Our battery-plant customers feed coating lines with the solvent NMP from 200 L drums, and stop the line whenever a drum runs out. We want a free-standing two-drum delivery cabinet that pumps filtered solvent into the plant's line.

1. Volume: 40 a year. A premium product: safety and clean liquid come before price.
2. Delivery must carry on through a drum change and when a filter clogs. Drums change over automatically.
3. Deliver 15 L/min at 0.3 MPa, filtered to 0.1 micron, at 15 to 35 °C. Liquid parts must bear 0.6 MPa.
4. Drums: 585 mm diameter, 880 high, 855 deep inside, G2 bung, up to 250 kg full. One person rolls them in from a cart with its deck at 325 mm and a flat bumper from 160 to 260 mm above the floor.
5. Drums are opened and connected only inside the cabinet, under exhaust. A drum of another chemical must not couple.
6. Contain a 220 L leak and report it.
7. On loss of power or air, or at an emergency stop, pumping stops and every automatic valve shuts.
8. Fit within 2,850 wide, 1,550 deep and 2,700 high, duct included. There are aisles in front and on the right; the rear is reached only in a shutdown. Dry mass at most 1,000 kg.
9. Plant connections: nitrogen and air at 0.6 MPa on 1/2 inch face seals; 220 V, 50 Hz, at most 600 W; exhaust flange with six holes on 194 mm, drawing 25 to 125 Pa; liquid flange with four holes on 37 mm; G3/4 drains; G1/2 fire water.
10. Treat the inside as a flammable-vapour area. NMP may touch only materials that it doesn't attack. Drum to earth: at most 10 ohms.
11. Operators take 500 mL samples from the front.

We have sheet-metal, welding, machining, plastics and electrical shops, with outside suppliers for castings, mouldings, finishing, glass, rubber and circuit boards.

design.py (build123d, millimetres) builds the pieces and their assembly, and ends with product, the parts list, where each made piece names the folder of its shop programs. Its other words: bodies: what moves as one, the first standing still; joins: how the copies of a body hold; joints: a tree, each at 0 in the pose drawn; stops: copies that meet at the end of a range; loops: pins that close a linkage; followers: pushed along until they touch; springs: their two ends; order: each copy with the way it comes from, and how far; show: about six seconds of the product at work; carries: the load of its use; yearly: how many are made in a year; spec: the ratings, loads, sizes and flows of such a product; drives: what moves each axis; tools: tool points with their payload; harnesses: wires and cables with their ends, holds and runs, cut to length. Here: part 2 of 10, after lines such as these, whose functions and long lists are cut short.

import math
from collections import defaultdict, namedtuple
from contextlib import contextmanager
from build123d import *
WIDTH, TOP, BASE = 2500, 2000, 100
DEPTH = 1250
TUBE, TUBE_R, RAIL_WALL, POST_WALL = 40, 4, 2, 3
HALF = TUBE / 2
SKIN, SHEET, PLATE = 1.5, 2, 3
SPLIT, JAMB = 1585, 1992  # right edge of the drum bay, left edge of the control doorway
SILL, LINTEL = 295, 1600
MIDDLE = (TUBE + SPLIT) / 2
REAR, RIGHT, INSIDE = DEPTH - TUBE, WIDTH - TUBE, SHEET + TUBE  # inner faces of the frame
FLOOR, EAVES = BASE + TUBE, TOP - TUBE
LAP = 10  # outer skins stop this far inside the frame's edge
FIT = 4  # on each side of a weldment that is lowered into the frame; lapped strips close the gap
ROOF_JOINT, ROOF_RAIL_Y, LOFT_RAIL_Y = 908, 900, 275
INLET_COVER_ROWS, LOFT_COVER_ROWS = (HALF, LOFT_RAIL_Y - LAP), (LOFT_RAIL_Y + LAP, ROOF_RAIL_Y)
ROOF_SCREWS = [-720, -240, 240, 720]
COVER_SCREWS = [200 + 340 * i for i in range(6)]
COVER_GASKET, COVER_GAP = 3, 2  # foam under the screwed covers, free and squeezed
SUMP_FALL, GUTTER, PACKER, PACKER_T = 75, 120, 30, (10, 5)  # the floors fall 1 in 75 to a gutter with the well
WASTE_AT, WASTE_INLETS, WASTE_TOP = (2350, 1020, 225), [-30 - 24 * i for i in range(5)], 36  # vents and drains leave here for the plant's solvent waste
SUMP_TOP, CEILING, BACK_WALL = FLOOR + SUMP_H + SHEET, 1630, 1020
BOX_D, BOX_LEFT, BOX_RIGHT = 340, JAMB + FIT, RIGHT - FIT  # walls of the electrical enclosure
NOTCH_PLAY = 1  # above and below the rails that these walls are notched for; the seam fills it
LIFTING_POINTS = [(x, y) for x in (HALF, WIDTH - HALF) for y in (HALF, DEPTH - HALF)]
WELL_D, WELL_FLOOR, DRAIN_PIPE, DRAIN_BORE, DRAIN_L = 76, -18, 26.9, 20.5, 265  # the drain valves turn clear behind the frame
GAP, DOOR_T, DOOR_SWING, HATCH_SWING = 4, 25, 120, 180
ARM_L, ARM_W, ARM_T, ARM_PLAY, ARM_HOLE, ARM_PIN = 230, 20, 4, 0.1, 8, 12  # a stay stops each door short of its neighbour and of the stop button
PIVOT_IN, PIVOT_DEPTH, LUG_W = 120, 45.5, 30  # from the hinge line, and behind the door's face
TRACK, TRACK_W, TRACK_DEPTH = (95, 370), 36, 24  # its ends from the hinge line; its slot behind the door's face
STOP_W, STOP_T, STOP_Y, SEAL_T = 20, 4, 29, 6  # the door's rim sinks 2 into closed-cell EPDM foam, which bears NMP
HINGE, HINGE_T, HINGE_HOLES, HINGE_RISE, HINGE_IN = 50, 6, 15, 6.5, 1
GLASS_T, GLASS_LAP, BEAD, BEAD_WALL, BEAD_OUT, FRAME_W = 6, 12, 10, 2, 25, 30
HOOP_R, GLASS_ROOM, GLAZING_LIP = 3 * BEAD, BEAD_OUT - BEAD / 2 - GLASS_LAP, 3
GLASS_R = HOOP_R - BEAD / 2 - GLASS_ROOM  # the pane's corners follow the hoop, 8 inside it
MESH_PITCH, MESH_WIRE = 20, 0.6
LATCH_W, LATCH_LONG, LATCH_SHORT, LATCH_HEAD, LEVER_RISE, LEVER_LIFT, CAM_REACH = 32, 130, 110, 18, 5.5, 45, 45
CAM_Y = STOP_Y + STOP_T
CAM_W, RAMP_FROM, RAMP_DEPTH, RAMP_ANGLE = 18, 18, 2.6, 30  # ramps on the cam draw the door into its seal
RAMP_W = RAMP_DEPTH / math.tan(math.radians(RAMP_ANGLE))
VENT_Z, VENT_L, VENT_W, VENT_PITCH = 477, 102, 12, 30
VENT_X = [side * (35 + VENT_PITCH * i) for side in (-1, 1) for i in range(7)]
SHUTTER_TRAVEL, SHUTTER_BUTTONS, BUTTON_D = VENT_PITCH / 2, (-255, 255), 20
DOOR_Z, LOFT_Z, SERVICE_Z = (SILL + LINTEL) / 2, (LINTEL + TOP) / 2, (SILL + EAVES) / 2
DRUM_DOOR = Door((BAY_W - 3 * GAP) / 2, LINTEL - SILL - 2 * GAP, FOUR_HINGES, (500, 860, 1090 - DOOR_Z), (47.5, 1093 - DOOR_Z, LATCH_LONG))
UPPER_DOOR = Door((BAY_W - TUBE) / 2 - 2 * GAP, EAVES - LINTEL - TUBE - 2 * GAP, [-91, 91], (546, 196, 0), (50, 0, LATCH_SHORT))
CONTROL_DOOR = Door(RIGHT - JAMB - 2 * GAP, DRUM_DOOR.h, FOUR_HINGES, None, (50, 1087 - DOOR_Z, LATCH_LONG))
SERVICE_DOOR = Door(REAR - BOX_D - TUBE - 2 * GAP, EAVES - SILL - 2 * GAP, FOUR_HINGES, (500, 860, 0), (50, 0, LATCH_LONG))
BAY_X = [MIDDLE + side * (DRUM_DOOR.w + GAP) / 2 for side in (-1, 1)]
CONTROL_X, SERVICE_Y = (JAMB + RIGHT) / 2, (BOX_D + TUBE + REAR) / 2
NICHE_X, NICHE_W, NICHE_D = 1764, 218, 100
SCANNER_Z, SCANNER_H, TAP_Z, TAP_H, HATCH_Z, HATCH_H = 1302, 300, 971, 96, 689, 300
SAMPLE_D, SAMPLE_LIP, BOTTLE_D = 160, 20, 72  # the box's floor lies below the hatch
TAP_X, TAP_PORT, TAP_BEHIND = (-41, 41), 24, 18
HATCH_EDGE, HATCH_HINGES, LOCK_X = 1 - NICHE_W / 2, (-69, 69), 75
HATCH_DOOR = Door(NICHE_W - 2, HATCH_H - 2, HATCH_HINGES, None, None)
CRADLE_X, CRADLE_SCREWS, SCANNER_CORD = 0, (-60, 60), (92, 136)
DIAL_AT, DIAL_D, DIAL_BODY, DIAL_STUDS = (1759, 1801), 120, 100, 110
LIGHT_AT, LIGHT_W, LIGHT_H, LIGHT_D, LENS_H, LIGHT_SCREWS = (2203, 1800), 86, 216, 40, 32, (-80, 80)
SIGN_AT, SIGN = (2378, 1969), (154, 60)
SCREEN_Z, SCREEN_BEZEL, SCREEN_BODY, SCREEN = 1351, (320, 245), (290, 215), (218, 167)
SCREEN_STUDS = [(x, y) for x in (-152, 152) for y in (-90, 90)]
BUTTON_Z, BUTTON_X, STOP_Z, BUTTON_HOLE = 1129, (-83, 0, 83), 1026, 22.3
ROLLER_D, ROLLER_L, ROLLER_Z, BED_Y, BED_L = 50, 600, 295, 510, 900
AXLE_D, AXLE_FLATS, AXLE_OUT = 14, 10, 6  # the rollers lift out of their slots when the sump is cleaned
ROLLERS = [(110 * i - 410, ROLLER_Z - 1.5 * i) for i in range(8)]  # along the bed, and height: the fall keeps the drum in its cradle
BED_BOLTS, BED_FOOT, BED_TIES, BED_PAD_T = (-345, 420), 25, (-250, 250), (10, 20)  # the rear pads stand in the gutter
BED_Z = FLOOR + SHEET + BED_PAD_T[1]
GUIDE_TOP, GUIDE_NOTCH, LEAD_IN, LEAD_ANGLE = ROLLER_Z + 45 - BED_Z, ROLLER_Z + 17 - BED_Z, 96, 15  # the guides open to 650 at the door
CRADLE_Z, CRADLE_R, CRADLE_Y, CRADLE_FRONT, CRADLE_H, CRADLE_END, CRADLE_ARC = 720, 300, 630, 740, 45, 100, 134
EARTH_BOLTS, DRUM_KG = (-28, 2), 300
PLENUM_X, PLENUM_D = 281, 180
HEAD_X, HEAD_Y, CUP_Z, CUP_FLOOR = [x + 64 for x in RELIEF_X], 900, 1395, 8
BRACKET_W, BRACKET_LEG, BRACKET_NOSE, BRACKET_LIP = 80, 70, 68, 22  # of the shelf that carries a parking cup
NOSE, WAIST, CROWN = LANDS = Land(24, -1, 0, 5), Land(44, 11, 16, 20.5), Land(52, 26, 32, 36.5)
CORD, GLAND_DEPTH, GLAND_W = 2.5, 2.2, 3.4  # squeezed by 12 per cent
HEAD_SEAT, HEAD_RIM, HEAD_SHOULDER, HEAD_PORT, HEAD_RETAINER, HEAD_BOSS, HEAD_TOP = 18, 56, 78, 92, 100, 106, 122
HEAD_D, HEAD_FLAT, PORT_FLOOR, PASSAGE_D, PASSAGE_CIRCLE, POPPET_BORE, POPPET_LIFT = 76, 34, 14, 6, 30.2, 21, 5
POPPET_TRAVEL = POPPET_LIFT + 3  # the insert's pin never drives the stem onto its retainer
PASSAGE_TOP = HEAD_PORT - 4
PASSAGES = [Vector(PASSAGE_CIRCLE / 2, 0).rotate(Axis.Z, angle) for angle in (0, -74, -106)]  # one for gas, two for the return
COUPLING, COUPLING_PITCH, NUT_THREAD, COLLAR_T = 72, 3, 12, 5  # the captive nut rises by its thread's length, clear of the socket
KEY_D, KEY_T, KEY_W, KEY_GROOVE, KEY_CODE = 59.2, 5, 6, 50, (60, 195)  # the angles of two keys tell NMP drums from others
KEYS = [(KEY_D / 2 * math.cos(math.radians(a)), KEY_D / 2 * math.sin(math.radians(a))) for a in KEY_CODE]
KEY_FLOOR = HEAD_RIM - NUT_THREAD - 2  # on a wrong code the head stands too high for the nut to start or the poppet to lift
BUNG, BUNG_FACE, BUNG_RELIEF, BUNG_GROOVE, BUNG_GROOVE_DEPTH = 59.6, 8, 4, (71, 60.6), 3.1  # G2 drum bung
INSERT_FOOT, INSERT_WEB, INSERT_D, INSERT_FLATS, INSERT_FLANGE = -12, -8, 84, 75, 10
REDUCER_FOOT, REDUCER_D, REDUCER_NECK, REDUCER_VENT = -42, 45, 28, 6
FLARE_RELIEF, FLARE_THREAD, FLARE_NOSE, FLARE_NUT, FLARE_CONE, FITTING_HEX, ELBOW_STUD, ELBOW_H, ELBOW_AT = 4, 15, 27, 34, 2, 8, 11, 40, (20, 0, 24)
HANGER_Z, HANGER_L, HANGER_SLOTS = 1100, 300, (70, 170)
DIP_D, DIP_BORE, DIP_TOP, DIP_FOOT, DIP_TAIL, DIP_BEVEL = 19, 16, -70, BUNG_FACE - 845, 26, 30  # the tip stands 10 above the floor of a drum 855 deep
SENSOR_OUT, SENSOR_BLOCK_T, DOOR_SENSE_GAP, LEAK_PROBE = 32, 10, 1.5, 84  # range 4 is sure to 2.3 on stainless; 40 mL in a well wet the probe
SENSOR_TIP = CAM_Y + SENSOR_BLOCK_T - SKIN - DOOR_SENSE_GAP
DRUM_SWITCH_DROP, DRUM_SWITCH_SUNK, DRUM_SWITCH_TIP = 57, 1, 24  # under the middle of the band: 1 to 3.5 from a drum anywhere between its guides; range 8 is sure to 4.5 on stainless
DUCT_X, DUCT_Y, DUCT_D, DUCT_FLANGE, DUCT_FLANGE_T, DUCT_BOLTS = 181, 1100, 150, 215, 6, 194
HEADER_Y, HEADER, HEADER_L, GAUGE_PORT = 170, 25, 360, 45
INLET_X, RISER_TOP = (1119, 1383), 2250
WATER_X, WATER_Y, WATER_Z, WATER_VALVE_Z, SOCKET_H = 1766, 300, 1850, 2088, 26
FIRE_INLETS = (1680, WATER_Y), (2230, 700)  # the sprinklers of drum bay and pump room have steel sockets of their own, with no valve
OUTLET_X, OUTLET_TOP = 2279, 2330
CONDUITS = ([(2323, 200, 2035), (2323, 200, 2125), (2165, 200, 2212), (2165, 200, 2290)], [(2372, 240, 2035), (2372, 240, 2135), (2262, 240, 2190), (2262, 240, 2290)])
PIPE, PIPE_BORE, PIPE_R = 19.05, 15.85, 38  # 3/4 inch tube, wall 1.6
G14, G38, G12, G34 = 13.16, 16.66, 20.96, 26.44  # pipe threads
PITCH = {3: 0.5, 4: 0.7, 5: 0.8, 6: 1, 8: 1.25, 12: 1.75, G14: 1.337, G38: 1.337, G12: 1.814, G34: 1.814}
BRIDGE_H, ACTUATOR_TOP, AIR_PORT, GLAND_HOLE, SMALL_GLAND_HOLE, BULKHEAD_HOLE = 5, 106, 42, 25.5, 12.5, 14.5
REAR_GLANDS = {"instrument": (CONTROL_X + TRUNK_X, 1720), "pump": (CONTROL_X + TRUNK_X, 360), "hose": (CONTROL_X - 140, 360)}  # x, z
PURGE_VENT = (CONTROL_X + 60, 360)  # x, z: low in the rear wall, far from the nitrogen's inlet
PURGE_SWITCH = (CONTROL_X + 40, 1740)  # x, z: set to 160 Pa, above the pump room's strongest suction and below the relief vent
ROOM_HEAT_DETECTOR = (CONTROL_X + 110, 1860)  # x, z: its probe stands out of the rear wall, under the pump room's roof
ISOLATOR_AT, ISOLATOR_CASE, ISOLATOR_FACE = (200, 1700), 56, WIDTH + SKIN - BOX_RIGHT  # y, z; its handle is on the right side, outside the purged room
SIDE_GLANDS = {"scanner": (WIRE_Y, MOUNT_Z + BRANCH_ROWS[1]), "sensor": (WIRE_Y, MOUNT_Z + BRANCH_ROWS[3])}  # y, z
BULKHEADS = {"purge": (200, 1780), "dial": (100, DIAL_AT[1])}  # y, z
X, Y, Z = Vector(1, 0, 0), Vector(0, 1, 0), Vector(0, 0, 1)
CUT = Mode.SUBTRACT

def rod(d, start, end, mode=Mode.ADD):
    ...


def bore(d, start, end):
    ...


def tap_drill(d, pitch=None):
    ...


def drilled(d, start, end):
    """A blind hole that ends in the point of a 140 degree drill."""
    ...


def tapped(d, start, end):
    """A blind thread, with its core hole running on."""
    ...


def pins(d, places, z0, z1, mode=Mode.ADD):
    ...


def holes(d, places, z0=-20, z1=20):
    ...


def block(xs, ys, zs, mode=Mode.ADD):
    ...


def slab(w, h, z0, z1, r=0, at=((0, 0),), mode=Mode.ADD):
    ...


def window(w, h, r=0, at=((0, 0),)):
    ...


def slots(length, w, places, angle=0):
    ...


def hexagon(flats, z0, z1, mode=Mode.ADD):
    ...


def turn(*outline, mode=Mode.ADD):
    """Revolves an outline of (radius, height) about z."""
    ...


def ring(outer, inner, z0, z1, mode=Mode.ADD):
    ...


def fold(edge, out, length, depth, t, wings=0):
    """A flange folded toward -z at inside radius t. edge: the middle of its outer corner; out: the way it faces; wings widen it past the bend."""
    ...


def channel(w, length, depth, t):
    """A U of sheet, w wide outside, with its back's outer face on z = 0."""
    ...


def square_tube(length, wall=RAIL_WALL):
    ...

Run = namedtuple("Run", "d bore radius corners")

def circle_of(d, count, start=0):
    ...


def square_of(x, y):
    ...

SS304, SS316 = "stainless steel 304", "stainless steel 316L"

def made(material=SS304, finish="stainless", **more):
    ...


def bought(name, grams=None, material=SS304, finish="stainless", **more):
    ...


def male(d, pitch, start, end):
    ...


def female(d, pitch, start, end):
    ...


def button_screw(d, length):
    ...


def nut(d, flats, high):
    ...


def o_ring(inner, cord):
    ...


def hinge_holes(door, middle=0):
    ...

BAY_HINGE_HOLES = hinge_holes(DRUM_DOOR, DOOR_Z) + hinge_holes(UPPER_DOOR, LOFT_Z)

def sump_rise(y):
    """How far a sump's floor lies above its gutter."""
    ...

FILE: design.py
@made()
def make_right_skin():
    with BuildPart() as part:
        block((LAP, BOX_D + TUBE - LAP), (BASE + LAP, TOP - LAP), (0, SKIN))
        block((LAP, DEPTH - LAP), (BASE + LAP, SILL - LAP), (0, SKIN))
        window(ISOLATOR_CASE + 2, ISOLATOR_CASE + 2, 4, [ISOLATOR_AT])
    return part.part


@made()
def make_bay_rear_skin():
    with BuildPart() as part:
        block((LAP, SPLIT + LAP - 1), (BASE + LAP, TOP - LAP), (-SKIN, 0))
    return part.part


@made()
def make_room_rear_skin():
    with BuildPart() as part:
        block((JAMB - LAP + 1, WIDTH - LAP), (BASE + LAP, TOP - LAP), (-SKIN, 0))
        holes(DRAIN_PIPE + 0.2, [WASTE_AT[::2]])
    return part.part


def rear_plate(t):
    block((SPLIT + LAP, JAMB - LAP), (BASE + LAP, TOP - LAP), (-t, 0))
    holes(6.5, [(x, z) for x in (SPLIT + HALF, JAMB - HALF) for z in COVER_SCREWS])


@made()
def make_rear_cover():
    with BuildPart() as part:
        rear_plate(SKIN)
    return part.part


@made("foam", "black rubber")
def make_rear_cover_gasket():
    with BuildPart() as part:
        rear_plate(COVER_GASKET)
        for low, high in ((FLOOR, SILL - TUBE), (SILL, EAVES)):
            window(JAMB - SPLIT - 2 * TUBE, high - low, 2, [((SPLIT + JAMB) / 2, (low + high) / 2)])
    return part.part


@made()
def make_inlet_cover():
    """It carries the gas inlets, and stays on when the loft cover behind it is taken off"""
    with BuildPart() as part:
        block((TUBE_R, SPLIT + HALF - 1), (TUBE_R, LOFT_RAIL_Y - 0.5), (0, SKIN))
        holes(5.5, [(MIDDLE + x, y) for x in ROOF_SCREWS for y in INLET_COVER_ROWS])
        holes(19.5, [(x, HEADER_Y) for x in INLET_X])
        holes(14, LIFTING_POINTS[:1])
    return part.part


@made()
def make_loft_cover():
    with BuildPart() as part:
        block((TUBE_R, SPLIT + HALF - 1), (LOFT_RAIL_Y + 0.5, ROOF_JOINT), (0, SKIN))
        holes(5.5, [(MIDDLE + x, y) for x in ROOF_SCREWS for y in LOFT_COVER_ROWS])
    return part.part


@made()
def make_bay_roof():
    with BuildPart() as part:
        block((TUBE_R, SPLIT + HALF), (ROOF_JOINT + 1, DEPTH - TUBE_R), (0, SKIN))
        holes(DUCT_D + 0.4, [(DUCT_X, DUCT_Y)])
        holes(14, LIFTING_POINTS[1:2])
    return part.part


@made()
def make_room_roof():
    with BuildPart() as part:
        block((SPLIT + HALF, WIDTH - TUBE_R), (TUBE_R, DEPTH - TUBE_R), (0, SKIN))
        holes(19.5, [(WATER_X, WATER_Y), *FIRE_INLETS])
        holes(14, LIFTING_POINTS[2:])
        holes(GLAND_HOLE, [(OUTLET_X, SERVICE_Y), *(way[0][:2] for way in CONDUITS)])
    return part.part


@made()
def make_control_front():
    with BuildPart() as part:
        block((SPLIT, RIGHT), (BASE, TOP), (-SHEET, 0))
        block((JAMB, RIGHT), (SILL, LINTEL), (-SHEET, 0), CUT)
        for z, h in ((SCANNER_Z, SCANNER_H), (TAP_Z, TAP_H), (HATCH_Z, HATCH_H)):
            window(NICHE_W, h, 2, [(NICHE_X, z)])
        holes(6.6, [(SPLIT - GAP - HINGE_IN + HINGE_HOLES, z) for z in BAY_HINGE_HOLES])
        holes(6.6, [(NICHE_X + HATCH_EDGE - HINGE_HOLES, HATCH_Z + z + side * HINGE_HOLES) for z in HATCH_HINGES for side in (-1, 1)])
        dial_cutout(*DIAL_AT)
        holes(4.5, [(LIGHT_AT[0], LIGHT_AT[1] + z) for z in LIGHT_SCREWS])
        holes(14, [LIGHT_AT])
    return part.part


def dial_cutout(x, y):
    holes(DIAL_BODY + 1, [(x, y)])
    holes(4.5, [(x + u, y + v) for u, v in circle_of(DIAL_STUDS, 3, 90)])


@made()
def make_scanner_niche():
    with BuildPart() as part:
        channel(NICHE_W + 2 * SKIN, SCANNER_H, NICHE_D, SKIN)
        holes(4.5, [(-CRADLE_X, z) for z in CRADLE_SCREWS])
        holes(12, [(-SCANNER_CORD[0], SCANNER_CORD[1])])
    return part.part


@made()
def make_tap_niche():
    with BuildPart() as part:
        channel(NICHE_W + 2 * SKIN, TAP_H, NICHE_D, SKIN)
        holes(16.5, [(x, 0) for x in TAP_X])
    return part.part


@made()
def make_niche_end():
    with BuildPart() as part:
        slab(NICHE_W + 2 * SKIN, NICHE_D, 0, SKIN)
    return part.part


@made()
def make_sample_box():
    with BuildPart() as part:
        channel(NICHE_W + 2 * SKIN, HATCH_H + SAMPLE_LIP, SAMPLE_D, SKIN)
        slots(60, 8, [(x, 35 - HATCH_H / 2) for x in (-60, -30, 0, 30, 60)], 90)  # vapour leaves into the pump room
    return part.part


def sample_box_plate():
    slab(NICHE_W + 2 * SKIN, SAMPLE_D, 0, SKIN)
    holes(8, [(TAP_X[1], NICHE_D + TAP_BEHIND - SAMPLE_D / 2)])  # for the spout above; below, it drains the bottle's ring


@made()
def make_sample_box_end():
    with BuildPart() as part:
        sample_box_plate()
    return part.part


@made()
def make_sample_box_floor():
    with BuildPart() as part:
        sample_box_plate()
        slots(90, 10, [(x, 20) for x in (-95, -70, -45, -20, 95)], 90)  # a spill falls into the pump sump
    return part.part


@made()
def make_bottle_ring():
    with BuildPart() as part:
        ring(BOTTLE_D + 4, BOTTLE_D + 1, 0, 15)  # keeps the bottle under the spout
    return part.part


@made()
def make_lock_keeper():
    with BuildPart() as part:
        slab(12, 40, -13.5, 0)
    return part.part


@made()
def make_enclosure():
    """The back of the purged box, which carries the mounting plate. Its walls and floor are seal welded to it all round"""
    with BuildPart() as part:
        block((BOX_LEFT, BOX_RIGHT), (SILL, TOP), (0, SKIN))
        holes(GLAND_HOLE, [*REAR_GLANDS.values(), PURGE_VENT, PURGE_SWITCH, ROOM_HEAT_DETECTOR])
    return part.part


def enclosure_wall():
    """It is notched for the doorway's stop strip and for two rails, and butts on these and on the front"""
    block((SHEET, BOX_D - SKIN), (SILL, TOP), (0, SKIN))
    for low, high, edge in ((SILL, LINTEL, CAM_Y), (LINTEL, LINTEL + TUBE, INSIDE), (EAVES, TOP, INSIDE)):
        block((0, edge), (low - NOTCH_PLAY, high + NOTCH_PLAY), (0, SKIN), CUT)


@made()
def make_left_enclosure_wall():
    with BuildPart() as part:
        enclosure_wall()
        holes(GLAND_HOLE, [SIDE_GLANDS["sensor"]])
        holes(SMALL_GLAND_HOLE, [SIDE_GLANDS["scanner"]])
        holes(BULKHEAD_HOLE, BULKHEADS.values())
    return part.part


@made()
def make_right_enclosure_wall():
    with BuildPart() as part:
        enclosure_wall()
        holes(GLAND_HOLE, [ISOLATOR_AT])
    return part.part


@made()
def make_enclosure_floor():
    with BuildPart() as part:
        slab(BOX_RIGHT - BOX_LEFT - 2 * SKIN, BOX_D - SKIN - CAM_Y, 0, SKIN)  # laps the doorway's rail
    return part.part


@made()
def make_closing_strip():
    with BuildPart() as part:
        block((-STOP_W, 0), (0, STOP_T), (0, TOP - SILL))  # keeps spray out of the room behind the right skin
    return part.part


@made("acrylic", "white plastic")
def make_name_plate():
    with BuildPart() as part:
        slab(*SIGN, 0, 2, 1)
    return part.part


# ================================================================ doors
def door_pan(door, hand):
    """A pan with welded corners, its face on z = 0. hand: -1 is hinged on the left, 1 on the right."""
    slab(door.w - 4 * SKIN, door.h - 4 * SKIN, -SKIN, 0)
    for side in (-1, 1):
        fold((side * door.w / 2, 0), X * side, door.h - 4 * SKIN, DOOR_T, SKIN, SKIN - 0.2)
        fold((0, side * door.h / 2), Y * side, door.w - 4 * SKIN, DOOR_T, SKIN, SKIN - 0.2)
    if door.window:
        window(*door.window[:2], 10, [(0, door.window[2])])
    holes(6.6, [(hand * (door.w / 2 - HINGE_IN - HINGE_HOLES), z) for z in hinge_holes(door)])
    inset, z, length = door.latch
    window(LATCH_W - 5.6, length - 7.6, 2, [(hand * (inset - door.w / 2), z)])


def drum_door(hand):
    with BuildPart() as part:
        door_pan(DRUM_DOOR, hand)
        slots(VENT_L, VENT_W, [(x, VENT_Z - DOOR_Z) for x in VENT_X], 90)
        slots(SHUTTER_TRAVEL + 7, 6.6, [(SHUTTER_TRAVEL / 2, VENT_Z - DOOR_Z)])
    return part.part


@made()
def make_left_drum_door():
    return drum_door(-1)


@made()
def make_right_drum_door():
    return drum_door(1)


@made()
def make_upper_door():
    with BuildPart() as part:
        door_pan(UPPER_DOOR, -1)
    return part.part


@made()
def make_service_door():
    with BuildPart() as part:
        door_pan(SERVICE_DOOR, 1)
        slots(VENT_L, VENT_W - 4, [(x, VENT_Z - SERVICE_Z) for x in VENT_X], 90)
        slab(4 * SKIN, SKIN, -DOOR_T, 0, at=[(side * SERVICE_DOOR.w / 2, 0) for side in (-1, 1)], mode=CUT)  # a relief parts each long flange, and is welded shut with the corners
    return part.part


@made()
def make_control_door():
    with BuildPart() as part:
        door_pan(CONTROL_DOOR, 1)
        window(SCREEN_BODY[0] + 2, SCREEN_BODY[1] + 2, 1, [(0, SCREEN_Z - DOOR_Z)])
        holes(4.5, [(x, SCREEN_Z - DOOR_Z + y) for x, y in SCREEN_STUDS])
        holes(BUTTON_HOLE, [(0, STOP_Z - DOOR_Z), *((x, BUTTON_Z - DOOR_Z) for x in BUTTON_X)])
    return part.part


@made()
def make_hatch():
    with BuildPart() as part:
        slab(HATCH_DOOR.w, HATCH_DOOR.h, -SHEET, 0, 2)
        holes(6.6, [(HATCH_EDGE + HINGE_HOLES, z + side * HINGE_HOLES) for z in HATCH_HINGES for side in (-1, 1)])
        with BuildSketch():  # two flats keep the lock from turning
            with Locations((LOCK_X, 0)):
                Circle(9.6)
                Rectangle(20, 16.2, mode=Mode.INTERSECT)
        extrude(amount=-SHEET, mode=CUT)
    return part.part


def hinge_strip(door):
    with BuildPart() as part:
        slab(STOP_W, 2 * door.hinges[-1] + HINGE + 10, -STOP_T, 0)
        holes(6, [(0, z) for z in hinge_holes(door)])
    return part.part


def stop_strip(length):
    with BuildPart() as part:
        slab(length, STOP_W, -STOP_T, 0)
    return part.part


def door_seal(door):
    with BuildPart() as part:
        slab(door.w + 3, door.h + 3, 0, SEAL_T, 2)
        window(door.w - 25, door.h - 25, 2)
    return part.part


@made()
def make_long_hinge_strip():
    return hinge_strip(DRUM_DOOR)


@made()
def make_short_hinge_strip():
    return hinge_strip(UPPER_DOOR)


@made()
def make_hatch_hinge_strip():
    return hinge_strip(HATCH_DOOR)


@made()
def make_bay_stop():
    return stop_strip(UPPER_DOOR.w + 2 * GAP)


@made()
def make_control_stop():
    return stop_strip(CONTROL_DOOR.w + 2 * GAP)


@made()
def make_service_stop():
    return stop_strip(SERVICE_DOOR.w + 2 * GAP)


@made()
def make_upright_stop():
    return stop_strip(DRUM_DOOR.h + 2 * GAP - 2 * STOP_W)


@made()
def make_loft_upright_stop():
    return stop_strip(UPPER_DOOR.h + 2 * GAP - 2 * STOP_W)


@made()
def make_service_upright_stop():
    return stop_strip(SERVICE_DOOR.h + 2 * GAP - 2 * STOP_W)


@made("foam", "black rubber")
def make_drum_door_seal():
    return door_seal(DRUM_DOOR)


@made("foam", "black rubber")
def make_upper_door_seal():
    return door_seal(UPPER_DOOR)


@made("foam", "black rubber")
def make_control_door_seal():
    return door_seal(CONTROL_DOOR)


@made("foam", "black rubber")
def make_service_door_seal():
    return door_seal(SERVICE_DOOR)


def stay_reach(swing):
    """How far from the hinge line the stay's pin stands in its track."""
    pivot = Vector(PIVOT_IN, PIVOT_DEPTH + HINGE_RISE).rotate(Axis.Z, swing)
    return pivot.X + math.sqrt(ARM_L**2 - (pivot.Y - TRACK_DEPTH - HINGE_RISE) ** 2)


@made()
def make_stay_track():
    near, far = round(stay_reach(DOOR_SWING) + ARM_PLAY, 1), round(stay_reach(0)) + 3
    with BuildPart() as part:
        block(TRACK, (SKIN, SKIN + TRACK_W), (-ARM_T / 2, ARM_T / 2))
        fillet(part.edges().filter_by(Axis.Z).group_by(Axis.Y)[-1], 10)
        wide = ARM_PIN + 3 * ARM_PLAY
        slots(far - near + wide, wide, [((near + far) / 2, TRACK_DEPTH)])
    return part.part


@made()
def make_stay_arm():
    with BuildPart() as part:
        with BuildSketch():
            with Locations((ARM_L / 2, 0)):
                SlotCenterToCenter(ARM_L, ARM_W)
        extrude(amount=-ARM_T)
        holes(ARM_HOLE + ARM_PLAY, [(0, 0), (ARM_L, 0)])
    return part.part


@made()
def make_stay_pin():
    with BuildPart() as part:
        head = -2 * ARM_T - 6 * ARM_PLAY
        turn((0, 0), (ARM_HOLE / 2, 0), (ARM_HOLE / 2, -ARM_T), (ARM_PIN / 2, -ARM_T), (ARM_PIN / 2, head), (9, head), (9, head - 2), (0, head - 2))
    return part.part


@made()
def make_stay_lug():
    with BuildPart() as part:
        slab(LUG_W, 2 * (PIVOT_DEPTH - CAM_Y), 0, STOP_W)
        tapped(6, 0, 13)
    return part.part


@bought("hardened stainless shoulder screw 8 x 4, M6", 9, "stainless steel 420", threads=[male(6, 1, 0, -11)])
def make_shoulder_screw():
    with BuildPart() as part:
        head = ARM_T + 2 * ARM_PLAY
        turn((0, -11), (3, -11), (3, 0), (ARM_HOLE / 2, 0), (ARM_HOLE / 2, head), (6.5, head), (6.5, head + 5.5), (0, head + 5.5))
        hexagon(4, head + 2.2, head + 5.5, CUT)
    return part.part


def glazing_screws(door):
    x, y = door.window[0] / 2 + BEAD_OUT, door.window[1] / 2 + BEAD_OUT
    sides = [(i * x, j * 290) for i in (-1, 1) for j in (-1, 0, 1)] if y > x else [(0, -y), (0, y)]
    return square_of(x - 80, y) + sides


def bead_run(door):
    x, y = door.window[0] / 2 + BEAD_OUT, door.window[1] / 2 + BEAD_OUT
    return Run(BEAD, BEAD - 2 * BEAD_WALL, HOOP_R, [(120, -y, 0), (x, -y, 0), (x, y, 0), (-x, y, 0), (-x, -y, 0), (80, -y, 0)])


def pane_bead(door):
    """A hoop of square tube behind the window, which surrounds the pane and takes its frame's screws"""
    run = bead_run(door)
    with BuildPart() as part:
        with BuildLine():
            FilletPolyline(*run.corners, radius=run.radius)
        with BuildSketch(Plane(run.corners[0], x_dir=Y, z_dir=X)):
            RectangleRounded(run.d, run.d, BEAD_WALL)
            Rectangle(run.bore, run.bore, mode=CUT)
        sweep()
        holes(4, glazing_screws(door), -BEAD / 2, 0)
    return part.part


@made()
def make_large_pane_bead():
    return pane_bead(DRUM_DOOR)


@made()
def make_small_pane_bead():
    return pane_bead(UPPER_DOOR)


def pane_size(door):
    return [side + 2 * GLASS_LAP for side in door.window[:2]]


def pane_mesh(door):
    """The diamond mesh that is rolled into the glass: two layers of wire within a selvedge."""
    w, h = pane_size(door)
    low, high = -GLASS_T / 2 - MESH_WIRE - 0.1, -GLASS_T / 2 + 0.1
    with BuildPart() as part:
        slab(w, h, low, high + MESH_WIRE, GLASS_R)
        window(w - 2 * MESH_WIRE, h - 2 * MESH_WIRE, GLASS_R - MESH_WIRE)
        for z, slant in ((low, 45), (high, -45)):
            with BuildSketch(Plane.XY.offset(z)) as wires:
                with Locations(Rot(0, 0, slant)), GridLocations(MESH_PITCH, 0, (w + h) // MESH_PITCH, 1):
                    Rectangle(MESH_WIRE, w + h)
                RectangleRounded(w - 2 * MESH_WIRE, h - 2 * MESH_WIRE, GLASS_R - MESH_WIRE, mode=Mode.INTERSECT)
            extrude(wires.sketch, MESH_WIRE, dir=Z)
    return part.part


def pane(door):
    with BuildPart() as part:
        slab(*pane_size(door), -GLASS_T, 0, GLASS_R)
        add(pane_mesh(door), mode=CUT)
    return part.part


def pane_gasket(door):
    """A channel round the pane's edge. Its back beds the glass in the hoop and carries its weight; its lips are squeezed to 2"""
    with BuildPart() as part:
        slab(*(side + 2 * GLASS_ROOM for side in pane_size(door)), -GLASS_T - GLAZING_LIP, GLAZING_LIP, GLASS_R + GLASS_ROOM)
        slab(*pane_size(door), -GLASS_T, 0, GLASS_R, mode=CUT)
        window(*door.window[:2], 10)
    return part.part


def pane_frame(door):
    with BuildPart() as part:
        slab(door.window[0] + 2 * FRAME_W, door.window[1] + 2 * FRAME_W, -SHEET, 0, 5)
        window(*door.window[:2], 10)
        holes(4.5, glazing_screws(door))
    return part.part


LARGE_PANE, SMALL_PANE = ("wired glass {} x {} x 6, corners R17, edges ground".format(*pane_size(door)) for door in (DRUM_DOOR, UPPER_DOOR))


@bought(LARGE_PANE, 6900, "glass", "clear")
def make_large_pane():
    return pane(DRUM_DOOR)


@bought(LARGE_PANE, 100)
def make_large_pane_mesh():
    return pane_mesh(DRUM_DOOR)


@bought(SMALL_PANE, 1870, "glass", "clear")
def make_small_pane():
    return pane(UPPER_DOOR)


@bought(SMALL_PANE, 30)
def make_small_pane_mesh():
    return pane_mesh(UPPER_DOOR)


@bought("EPDM sponge glazing channel 20 x 12 for 6 glass, 2820 long", 130, "foam", "black rubber")
def make_large_pane_gasket():
    return pane_gasket(DRUM_DOOR)


@bought("EPDM sponge glazing channel 20 x 12 for 6 glass, 1580 long", 75, "foam", "black rubber")
def make_small_pane_gasket():
    return pane_gasket(UPPER_DOOR)


@made()
def make_large_pane_frame():
    return pane_frame(DRUM_DOOR)


@made()
def make_small_pane_frame():
    return pane_frame(UPPER_DOOR)


@made()
def make_shutter():
    with BuildPart() as part:
        slab(570, VENT_L + 24, -SKIN, 0, 5)
        slots(VENT_L, VENT_W, [(x - SHUTTER_TRAVEL, 0) for x in VENT_X], 90)
        slots(SHUTTER_TRAVEL + BUTTON_D, BUTTON_D + 0.3, [(x - SHUTTER_TRAVEL / 2, 0) for x in SHUTTER_BUTTONS])
    return part.part


@made()
def make_shutter_button():
    with BuildPart() as part:
        turn((0, 0), (BUTTON_D / 2, 0), (BUTTON_D / 2, SKIN + 0.2), (15, SKIN + 0.2), (15, 4), (0, 4))
    return part.part


BUTT_HINGE = "black zinc butt hinge 50 x 50"


def hinge_leaf(side, knuckles):
    slab(HINGE / 2 - 6.8, HINGE, 0, HINGE_T, 3, [(side * (HINGE / 4 + 3.4), 0)])
    for y0, y1 in knuckles:
        rod(12.4, (0, y0, HINGE_RISE), (0, y1, HINGE_RISE))
        block((side * 1, side * 10), (y0, y1), (0.6, HINGE_T))
    with Locations(*((side * HINGE_HOLES, y, HINGE_T) for y in (-HINGE_HOLES, HINGE_HOLES))):
        CounterSinkHole(3.3, 6.72, HINGE_T, 90)


@bought(BUTT_HINGE, 48, "zinc", "black paint")
def make_hinge_frame_leaf():
    with BuildPart() as part:
        hinge_leaf(-1, ((-HINGE / 2, -10), (10, HINGE / 2)))
        rod(6, (0, -10, HINGE_RISE), (0, 10, HINGE_RISE))
    return part.part


@bought(BUTT_HINGE, 40, "zinc", "black paint")
def make_hinge_door_leaf():
    with BuildPart() as part:
        hinge_leaf(1, ((-9.95, 9.95),))
        bore(6.1, (0, -10, HINGE_RISE), (0, 10, HINGE_RISE))
    return part.part


LONG_LATCH, SHORT_LATCH = (f"push-button swing handle {LATCH_W} x {length}, sprung lever" for length in (LATCH_LONG, LATCH_SHORT))
LATCH_SCREWS, LATCH_CUP = (-30, -70), 18
LATCH_THREADS = [female(4, 0.7, (0, y, -LATCH_CUP), (0, y, -10)) for y in LATCH_SCREWS]
SPINDLE_THREAD = [female(4, 0.7, -CAM_Y - 3, -CAM_Y + 7)]


def latch_housing(length):
    """The spindle is on the origin, and the lever hangs down."""
    middle = [(0, LATCH_HEAD - length / 2)]
    with BuildPart() as part:
        slab(LATCH_W, length, 0, 4, 4, middle)
        chamfer(part.edges().group_by(Axis.Z)[-1], 1.2)
        slab(LATCH_W - 6, length - 8, -LATCH_CUP, 0, 2, middle)
        block((-9.3, 9.3), (0, 41 - length), (1, 4), CUT)
        bore(25, 1, 4)
        bore(12.1, -LATCH_CUP, 1)
        slab(18, 12, 4, 7, 2, [(0, 31 - length)])  # the button that lets the lever spring out
        holes(4, [(0, y) for y in LATCH_SCREWS], -LATCH_CUP, -10)
    return part.part


def latch_spindle():
    with BuildPart() as part:
        rod(12, -CAM_Y, 0.5)
        rod(16, -CAM_Y, -LATCH_CUP - 0.05)
        slab(8, 8, -CAM_Y - 3, -CAM_Y)
        block((-3, 3), (-3, 3), (0.5, LEVER_RISE + 2.5))
        rod(3, (-9, 0, LEVER_RISE), (9, 0, LEVER_RISE))
        bore(4, -CAM_Y - 3, -CAM_Y + 7)
    return part.part


def latch_lever(length):
    with BuildPart() as part:
        block((-9, 9), (42 - length, 4.5), (-4.5, 4.5))
        fillet(part.edges().filter_by(Axis.X), 4.4)
        block((-3.05, 3.05), (-6, 5), (-5, 5), CUT)
        bore(3.1, (-9, 0, 0), (9, 0, 0))
        lock = [(0, 54 - length)]
        holes(13, lock, 3.7, 5)  # the sunk face of the lock's cylinder
        slab(2, 8, 2, 5, at=lock, mode=CUT)  # keyway
    return part.part


@bought(LONG_LATCH, 150, "zinc", "chrome", threads=LATCH_THREADS)
def make_long_latch_housing():
    return latch_housing(LATCH_LONG)


@bought(LONG_LATCH, 30, "zinc", "chrome", threads=SPINDLE_THREAD)
def make_long_latch_spindle():
    return latch_spindle()


@bought(LONG_LATCH, 60, "zinc", "chrome")
def make_long_latch_lever():
    return latch_lever(LATCH_LONG)


@bought(SHORT_LATCH, 130, "zinc", "chrome", threads=LATCH_THREADS)
def make_short_latch_housing():
    return latch_housing(LATCH_SHORT)


@bought(SHORT_LATCH, 30, "zinc", "chrome", threads=SPINDLE_THREAD)
def make_short_latch_spindle():
    return latch_spindle()


@bought(SHORT_LATCH, 45, "zinc", "chrome")
def make_short_latch_lever():
    return latch_lever(LATCH_SHORT)


@bought("fixing stirrup for a swing handle", 45)
def make_latch_stirrup():
    with BuildPart() as part:
        channel(36, 60, LATCH_CUP + SHEET - SKIN, SHEET)
        holes(4.5, [(0, y - sum(LATCH_SCREWS) / 2) for y in LATCH_SCREWS])
    return part.part


@made()
def make_latch_cam():
    with BuildPart() as part:
        with BuildSketch():
            Circle(CAM_W / 2)
            Rectangle(CAM_REACH, CAM_W, align=(Align.MIN, Align.CENTER))
            fillet(vertices().group_by(Axis.X)[-1], 1)
            Rectangle(8.2, 8.2, mode=CUT)
        extrude(amount=-PLATE)
        with BuildSketch(Plane.YZ.offset(RAMP_FROM)):
            Polygon((CAM_W / 2, -RAMP_DEPTH), (CAM_W / 2, 0), (CAM_W / 2 - RAMP_W, 0), align=None)
            mirror(about=Plane.YZ)
        extrude(amount=CAM_REACH, dir=X, mode=CUT)
        with Locations(*(Plane((RAMP_FROM, side * (CAM_W - RAMP_W) / 2, 0), z_dir=Y * side) for side in (-1, 1))):
            Cone(0, RAMP_DEPTH, RAMP_W, mode=CUT)  # the cutter's run-out
        with BuildSketch(Plane.XZ):
            Polygon((CAM_REACH, -RAMP_DEPTH), (CAM_REACH, 0), (CAM_REACH - RAMP_W, 0), align=None)
        extrude(amount=CAM_W, both=True, mode=CUT)
    return part.part

@bought("cam screw M4x8 with captive washer 14, stainless", 2, threads=[male(4, 0.7, 0, -7)])
def make_cam_screw():
    with BuildPart() as part:
        add(Pos(0, 0, 1) * button_screw(4, 8))
        rod(14, 0, 1)
    return part.part


CAM_LOCK = "quarter-turn cam lock 19 x 16, cam 30, key-retaining"  # unlocked, it holds its key, by which the hatch is pulled open


@bought(CAM_LOCK, 20, "zinc", "chrome", threads=[male(19, 1, 0, -15.8)])
def make_lock_barrel():
    with BuildPart() as part:
        rod(19, -15.8, 0)
        slab(20, 16, -16, 0, mode=Mode.INTERSECT)
        turn((0, 0), (13.5, 0), (13.5, 1.5), (11, 4), (0, 4))
        bore(13.1, -16, 4)
    return part.part


@bought(CAM_LOCK, 14, "zinc", "chrome", threads=[female(4, 0.7, -19, -9)])
def make_lock_plug():
    with BuildPart() as part:
        rod(13, -16, 4)
        slab(8, 8, -19, -16)
        slab(2, 8, -7, 4, mode=CUT)  # keyway
        bore(4, -19, -9)
    return part.part


@bought("lock nut M19 x 1", 3, threads=[female(19, 1, 0, 3)])
def make_lock_nut():
    return nut(19, 22, 3)


@made()
def make_lock_cam():
    with BuildPart() as part:
        with BuildSketch():
            with Locations((11, 0)):
                SlotOverall(38, 16)
            Rectangle(8.2, 8.2, mode=CUT)
        extrude(amount=-PLATE)
    return part.part


# ================================================================ drum bay
@made()
def make_left_roller_rail():
    with BuildPart() as part:
        block((-BED_L / 2, BED_L / 2), (2 * PLATE, GUIDE_TOP), (-PLATE, 0))  # stands above the rollers to guide the drum
        block((-BED_L / 2, LEAD_IN - BED_L / 2), (GUIDE_NOTCH, GUIDE_TOP), (-PLATE, 0), CUT)
        fold((0, 0), -Y, BED_L, 40, PLATE)
        for y, z in ROLLERS:
            block((y - AXLE_FLATS / 2 - 0.2, y + AXLE_FLATS / 2 + 0.2), (z - BED_Z - AXLE_D / 2, GUIDE_TOP), (-PLATE, 0), CUT)
        for y in BED_BOLTS:
            bore(7, (y, 0, -BED_FOOT), (y, PLATE, -BED_FOOT))
    return part.part


@made()
def make_right_roller_rail():
    with BuildPart() as part:
        mirror(make_left_roller_rail(), about=Plane.YZ)
    return part.part


@made()
def make_lead_in():
    """It stands on a rail's foot, splayed outward from the notch in its guide"""
    with BuildPart() as part:
        with BuildSketch() as outline:
            Polygon((0, GUIDE_TOP), (0, GUIDE_NOTCH), (12, GUIDE_NOTCH), (12, 15), (24, PLATE), (LEAD_IN, PLATE), (LEAD_IN, GUIDE_TOP), align=None)
            fillet(outline.vertices().group_by(Axis.X)[-1].sort_by(Axis.Y)[-1], 8)
        extrude(amount=PLATE / 2, both=True)
    return part.part


def bed_pad(t):
    with BuildPart() as part:
        slab(2 * PACKER, PACKER, -t, 0)  # lifts the rail, so that spills run under it to the well
        bore(6, -t, 0)
    return part.part


@made()
def make_bed_pad():
    return bed_pad(BED_PAD_T[0])


@made()
def make_rear_bed_pad():
    return bed_pad(BED_PAD_T[1])


@made()
def make_bed_tie():
    with BuildPart() as part:
        square_tube(ROLLER_L)
    return part.part


ROLLER = "stainless conveyor roller 50 x 1.5, 600 between frames, axle 14 with flats 10, 160 kg"


@bought(ROLLER, 700)
def make_roller_shaft():
    with BuildPart() as part:
        end = ROLLER_L / 2 + AXLE_OUT
        rod(AXLE_D, -end, end)
        slab(AXLE_FLATS, 2 * AXLE_D, -end, end, mode=Mode.INTERSECT)
        rod(AXLE_D, 1 - ROLLER_L / 2, ROLLER_L / 2 - 1)
        for side in (-1, 1):
            rod(20, side * (ROLLER_L / 2 - 4.9), side * (ROLLER_L / 2 - 0.5))
    return part.part


@bought(ROLLER, 1200)
def make_roller():
    with BuildPart() as part:
        end = ROLLER_L / 2 - 5
        ring(ROLLER_D, 14.1, -end, end)
        bore(ROLLER_D - 3, 18 - end, end - 18)  # a sealed ball bearing fills each end
    return part.part


@made()
def make_cradle_shelf():
    with BuildPart() as part:
        block((TUBE + SKIN + FIT, SPLIT - SKIN - FIT), (CRADLE_FRONT, BACK_WALL), (-PLATE, 0))
        block((TUBE, PLENUM_X + LAP + 1), (BACK_WALL - SKIN, BACK_WALL), (-PLATE, 0), CUT)
        holes(2 * CRADLE_R, [(x, CRADLE_Y) for x in BAY_X])
    return part.part


@made()
def make_cradle_band():
    with BuildPart() as part:
        with BuildSketch(Plane.XZ.rotated((0, 0, 90 - CRADLE_ARC / 2))):
            with Locations((CRADLE_R, -CRADLE_H)):
                Rectangle(PLATE, CRADLE_H, align=Align.MIN)
        revolve(axis=Axis.Z, revolution_arc=CRADLE_ARC)
    return part.part


@made()
def make_cradle_end():
    with BuildPart() as part:
        slab(CRADLE_END, CRADLE_H, -PLATE, 0)
        holes(6, [(x, 0) for x in EARTH_BOLTS])
    return part.part


@made()
def make_cradle_nose():
    with BuildPart() as part:
        slab(2 * CRADLE_END, CRADLE_H, -PLATE, 0)
    return part.part


CRADLE_FOOT = FLOOR + SHEET + sump_rise(CRADLE_FRONT + TUBE + HALF)


@made()
def make_cradle_leg():
    with BuildPart() as part:
        square_tube(CRADLE_Z - PLATE - CRADLE_FOOT)  # carries the shelf between the drums
        split(bisect_by=Plane((0, HALF, 0), z_dir=(0, 1, SUMP_FALL)))
    return part.part


@made()
def make_sensor_block():
    with BuildPart() as part:
        block((-SENSOR_OUT, 13), (-12.5, 12.5), (-SENSOR_BLOCK_T, 0))
        holes(12, [(0, 0)])  # M12 x 1
    return part.part


@made()
def make_drum_switch_block():
    with BuildPart() as part:
        block((-DRUM_SWITCH_DROP, 17), (-15, 15), (-SENSOR_BLOCK_T, 0))
        holes(18, [(0, 0)])  # M18 x 1
    return part.part


def barrel_sensor(d, flats, reach):
    """The barrel is threaded on past its lock nut, so that the gap can be set."""
    with BuildPart() as part:
        rod(d, -reach, 10)
        rod(12, 10, 20)
        hexagon(flats, 0, 4)
    return part.part


@bought("inductive sensor M12, range 4, NAMUR 8 V, with lock nut and M12 socket", 30, threads=[male(12, 1, 10, -SENSOR_TIP)])
def make_proximity_switch():
    return barrel_sensor(12, 17, SENSOR_TIP)


@bought("inductive sensor M18, flush, range 8, NAMUR 8 V, short, with lock nut and moulded cable", 60, threads=[male(18, 1, 10, -DRUM_SWITCH_TIP)])
def make_drum_switch():
    return barrel_sensor(18, 24, DRUM_SWITCH_TIP)


@bought("optical leak switch M12, NAMUR 8 V, with lock nut and M12 socket", 55, threads=[male(12, 1, 10, -LEAK_PROBE)])
def make_leak_switch():
    return barrel_sensor(12, 17, LEAK_PROBE)


@made()
def make_dip_tube_hanger():
    with BuildPart() as part:
        block((-45, 45), (0, HANGER_L), (-6, 0))
        holes(REDUCER_NECK + 2, [(0, y) for y in HANGER_SLOTS])  # keyholes: only the tube passes the slot, once the reducer's neck is lifted out
        slots(80 + REDUCER_NECK - 5, REDUCER_NECK - 5, [(side * 40, y) for side, y in zip((-1, 1), HANGER_SLOTS)])
    return part.part


@bought("stainless earthing clamp, sprung plier clip with carbide points", 240)
def make_earth_clamp():
    with BuildPart() as part:
        with BuildSketch(Plane.YZ):
            Polygon((0, 0), (0, 9), (-18, 9), (-20, 3), (-26, 3), (-26, 9), (-16, 16), (14, 14), (100, 30), (101, 24), (24, 6), (24, 0), align=None)
            mirror(about=Plane.XZ)
        extrude(amount=9, both=True)
    return part.part


@made()
def make_cup_bracket():
    """The parked supply hose is laid between the cup and the lip."""
    with BuildPart() as part:
        reach = BACK_WALL - HEAD_Y
        block((-BRACKET_W / 2, BRACKET_W / 2), (2 * PLATE - reach, BRACKET_NOSE - 2 * PLATE), (-PLATE, 0))
        fold((0, -reach), -Y, BRACKET_W, BRACKET_LEG, PLATE)
        fold((0, BRACKET_NOSE), Y, BRACKET_W, BRACKET_LIP, PLATE)
        holes(8, [(0, 0)])
    return part.part


def coupling_socket():
    """The three seal bores that take a dispense head, each with a lead-in, and the notched seat for its key ring."""
    mouths = (WAIST.floor, CROWN.floor, KEY_FLOOR)
    steps = [corner for land, mouth in zip(LANDS, mouths) for corner in ((land.d / 2, land.floor), (land.d / 2, mouth - 1.5), (land.d / 2 + 0.6, mouth))]
    turn((0, NOSE.floor), *steps, (KEY_D / 2, KEY_FLOOR), (KEY_D / 2, HEAD_RIM), (0, HEAD_RIM), mode=CUT)
    holes(KEY_W, KEYS, KEY_FLOOR, HEAD_RIM)


COUPLING_THREAD = [male(COUPLING, COUPLING_PITCH, HEAD_RIM, HEAD_RIM - 15)]
COUPLING_NECK = [(33, HEAD_RIM - 15), (COUPLING / 2, HEAD_RIM - 15), (COUPLING / 2, HEAD_RIM - 2), (COUPLING / 2 - 2, HEAD_RIM)]


@made(threads=COUPLING_THREAD)
def make_parking_cup():
    """Its return and gas rooms are blind, and shut those ports of a parked head."""
    with BuildPart() as part:
        turn((2, -CUP_FLOOR), (33, -CUP_FLOOR), *COUPLING_NECK, (2, HEAD_RIM))
        coupling_socket()
    return part.part


RETURN_HOLE, GAS_HOLE = 6.5, 3.5


@made(SS316, threads=[*COUPLING_THREAD, male(BUNG, 2.309, INSERT_FOOT, BUNG_FACE - BUNG_RELIEF)])
def make_drum_insert():
    relief, flange = BUNG_FACE - BUNG_RELIEF, BUNG_FACE + INSERT_FLANGE
    with BuildPart() as part:
        turn((0, INSERT_FOOT), (BUNG / 2 - 1.5, INSERT_FOOT), (BUNG / 2, INSERT_FOOT + 1.5), (BUNG / 2, relief), (28.2, relief), (28.2, BUNG_FACE),  # the undercut lets the flange seat on the bung
             (INSERT_D / 2, BUNG_FACE), (INSERT_D / 2, flange), (33, flange), *COUPLING_NECK, (0, HEAD_RIM))
        slab(INSERT_D + 2, INSERT_FLATS, INSERT_FOOT, HEAD_RIM, mode=Mode.INTERSECT)  # flats for a spanner
        ring(*BUNG_GROOVE, BUNG_FACE, BUNG_FACE + BUNG_GROOVE_DEPTH, CUT)
        coupling_socket()
        bore(PIPE + 0.15, INSERT_FOOT, INSERT_WEB)
        holes(4, [(0, 0)], INSERT_WEB, NOSE.floor)  # for the pin that lifts the head's poppet
        holes(4.5, circle_of(11, 6, 10), INSERT_WEB, NOSE.floor)
        holes(RETURN_HOLE, circle_of(34.5, 8), INSERT_FOOT, WAIST.floor)  # the return falls into the foam reducer
        for x, y in circle_of(50.4, 8, 22.5):  # blanket gas passes outside it, straight to the drum's head space
            drilled(GAS_HOLE, (x, y, INSERT_FOOT), (x, y, CROWN.floor + 2))
    return part.part


@made(SS316)
def make_foam_reducer():
    """Returning liquid sheds its gas through two vents, and runs down the outside of the dip tube without splashing."""
    cup, neck = REDUCER_D / 2, REDUCER_NECK / 2
    with BuildPart() as part:
        turn((cup - 1.5, INSERT_FOOT), (cup, INSERT_FOOT), (cup, REDUCER_FOOT), (neck, REDUCER_FOOT), (neck, REDUCER_FOOT - 14), (neck - 2, REDUCER_FOOT - 14), (neck - 2, REDUCER_FOOT + 2), (cup - 1.5, REDUCER_FOOT + 10))
        bore(REDUCER_VENT, (0, -cup, INSERT_FOOT - 15), (0, cup, INSERT_FOOT - 15))
    return part.part


@made(SS316)
def make_lifter_pin():
    with BuildPart() as part:
        rod(3.96, INSERT_WEB, NOSE.floor)
        rod(6, NOSE.floor, 1 + POPPET_LIFT)  # the shoulder bears the poppet's spring
    return part.part


@made(SS316)
def make_dip_tube_stub():
    with BuildPart() as part:
        tail = DIP_BORE / 2 + 0.04
        turn((PIPE_BORE / 2, INSERT_WEB), (PIPE / 2, INSERT_WEB), (PIPE / 2, DIP_TOP), (tail, DIP_TOP), (tail, DIP_TOP - DIP_TAIL + 2), (tail - 0.6, DIP_TOP - DIP_TAIL), (6, DIP_TOP - DIP_TAIL), (6, INSERT_WEB - 14), (PIPE_BORE / 2, INSERT_WEB - 8))
        for z in (-7, -13, -19):  # the ferrule crimps the tube into these grooves
            ring(PIPE, DIP_BORE - 1.2, DIP_TOP + z, DIP_TOP + z + 3, CUT)
    return part.part


@made("PFA", "grey plastic", flexible=True)
def make_dip_tube():
    """Conductive PFA: it bows toward the door, and so goes into a drum that stands in the bay, 437 below the ceiling"""
    with BuildPart() as part:
        ring(DIP_D, DIP_BORE, DIP_FOOT - 1, DIP_TOP)
        split(bisect_by=Plane((-DIP_D / 2, 0, DIP_FOOT), z_dir=Z.rotate(Axis.Y, -DIP_BEVEL)))  # the drum's floor can't cover a bevelled mouth
    return part.part


@bought("crimp ferrule 19 x 22, electropolished", 11, SS316)
def make_dip_tube_ferrule():
    with BuildPart() as part:
        ring(DIP_D + 2, DIP_D, DIP_TOP - 23, DIP_TOP - 1)
    return part.part


@bought("ORING 60x4", None, "rubber FFKM", "black rubber")
def make_bung_seal():
    return o_ring(60, 4)


SIDE_PORTS = {G38: -Y, G14: X}  # return in front, blanket gas on the right


@made("PFA", "grey plastic", threads=[female(G34, PITCH[G34], HEAD_TOP, HEAD_TOP - 14)])
def make_head_body():
    """One piece; poppet, spring and retainer come out by the supply port. The ports are Rp, and seal on their fittings' taper threads."""
    neck = CROWN.d / 2 - 0.1
    steps = [corner for land, top in zip(LANDS, (WAIST.shoulder, CROWN.shoulder, HEAD_SHOULDER)) for corner in ((land.d / 2 - 0.7, land.shoulder), (land.d / 2 - 0.1, land.shoulder + 1), (land.d / 2 - 0.1, top))]
    with BuildPart() as part:
        turn((7, 0), *steps, (HEAD_D / 2, HEAD_SHOULDER), (HEAD_D / 2, HEAD_BOSS), (22, HEAD_BOSS), (22, HEAD_TOP), (7, HEAD_TOP))
        for d, floor in ((POPPET_BORE, HEAD_SEAT), (24, HEAD_RETAINER), (tap_drill(G34), HEAD_RETAINER + 3), (G34, HEAD_TOP - 14)):
            bore(d, floor, HEAD_TOP)
        for land in LANDS:
            ring(land.d, land.d - 2 * GLAND_DEPTH, land.seal - GLAND_W / 2, land.seal + GLAND_W / 2, CUT)
        for z, t in ((KEY_FLOOR, KEY_T), (HEAD_RIM, COLLAR_T)):
            ring(2 * neck, KEY_GROOVE, z, z + t + 0.2, CUT)
        for thread, out in SIDE_PORTS.items():
            bore(HEAD_D, Z * HEAD_PORT + out * HEAD_FLAT, Z * HEAD_PORT + out * HEAD_D)
            for d, floor in ((thread, HEAD_FLAT - 13), (tap_drill(thread), PORT_FLOOR)):
                bore(d, Z * HEAD_PORT + out * floor, Z * HEAD_PORT + out * HEAD_FLAT)
        for place in PASSAGES:
            drilled(PASSAGE_D, place + Z * WAIST.shoulder, place + Z * PASSAGE_TOP)
        level = Z * (CROWN.floor + CROWN.shoulder) / 2
        bore(5, level + PASSAGES[0], level + X * WAIST.d / 2)  # the gas leaves sideways, above the second O-ring
    return part.part


@made("PFA", "grey plastic")
def make_head_plug():
    with BuildPart() as part:
        rod(PASSAGE_D, 0, 10)  # welded into the foot of the gas passage
    return part.part


def split_ring(d, t):
    ring(d, KEY_GROOVE + 0.2, 0, t)
    block((-4, 4), (-d, 0), (0, t), CUT)  # split, to spring into the head's groove


@made("PP", "dark grey plastic")
def make_key_ring():
    with BuildPart() as part:
        split_ring(KEY_D - 0.6, KEY_T)
        pins(KEY_W - 0.6, KEYS, 0, KEY_T)
    return part.part


@made("PP", "dark grey plastic")
def make_head_collar():
    with BuildPart() as part:
        split_ring(65, COLLAR_T)  # the nut clamps it on the socket's rim
    return part.part


NUT_FOOT, NUT_LEDGE, NUT_TOP = HEAD_RIM - NUT_THREAD, HEAD_RIM + COLLAR_T, HEAD_SHOULDER - NUT_THREAD


@made("PP", "dark grey plastic", threads=[female(COUPLING, COUPLING_PITCH, NUT_FOOT, HEAD_RIM)])
def make_coupling_nut():
    with BuildPart() as part:
        turn((COUPLING / 2, NUT_FOOT), (46, NUT_FOOT), (46, NUT_TOP - 3), (43, NUT_TOP), (CROWN.d / 2 + 0.2, NUT_TOP), (CROWN.d / 2 + 0.2, NUT_LEDGE), (COUPLING / 2, NUT_LEDGE))
        holes(16, circle_of(102, 12), NUT_FOOT + 8, NUT_TOP)  # finger flutes
    return part.part


@made(SS316)
def make_head_poppet():
    with BuildPart() as part:
        rod(POPPET_BORE - 0.2, HEAD_SEAT + 1.5, HEAD_SEAT + 12)
        slab(16, 16, 0, HEAD_RETAINER, mode=Mode.INTERSECT)  # liquid passes the four flats
        rod(5, 1, HEAD_SEAT + 1.5)
        rod(9, HEAD_SEAT + 12, HEAD_RETAINER - POPPET_TRAVEL)
    return part.part


@made("rubber FFKM", "black rubber")
def make_poppet_seal():
    with BuildPart() as part:
        ring(16, 4.75, 0, 1.5)
    return part.part


POPPET_SPRING, POPPET_SPRING_FREE, POPPET_COILS = HEAD_RETAINER - HEAD_SEAT - 12, 96, 16  # fitted and free; of wire 1, it shuts with 11 N


@made()
def make_poppet_spring():
    with BuildPart() as part:
        ring(12, 10, 0, POPPET_SPRING)
    return part.part


@made("PTFE", "white plastic")
def make_spring_retainer():
    with BuildPart() as part:
        rod(24.08, 0, 3)
        ring(24.08, 21, 3, HEAD_TOP - HEAD_RETAINER - ELBOW_STUD)  # its rim stands under the supply elbow
        holes(5, circle_of(15, 6))
    return part.part


@bought("ORING 19.5x2.5", None, "rubber FFKM", "black rubber")
def make_nose_seal():
    return o_ring(19.5, CORD)


@bought("ORING 39.5x2.5", None, "rubber FFKM", "black rubber")
def make_waist_seal():
    return o_ring(39.5, CORD)


@bought("ORING 47.5x2.5", None, "rubber FFKM", "black rubber")
def make_head_seal():
    return o_ring(47.5, CORD)
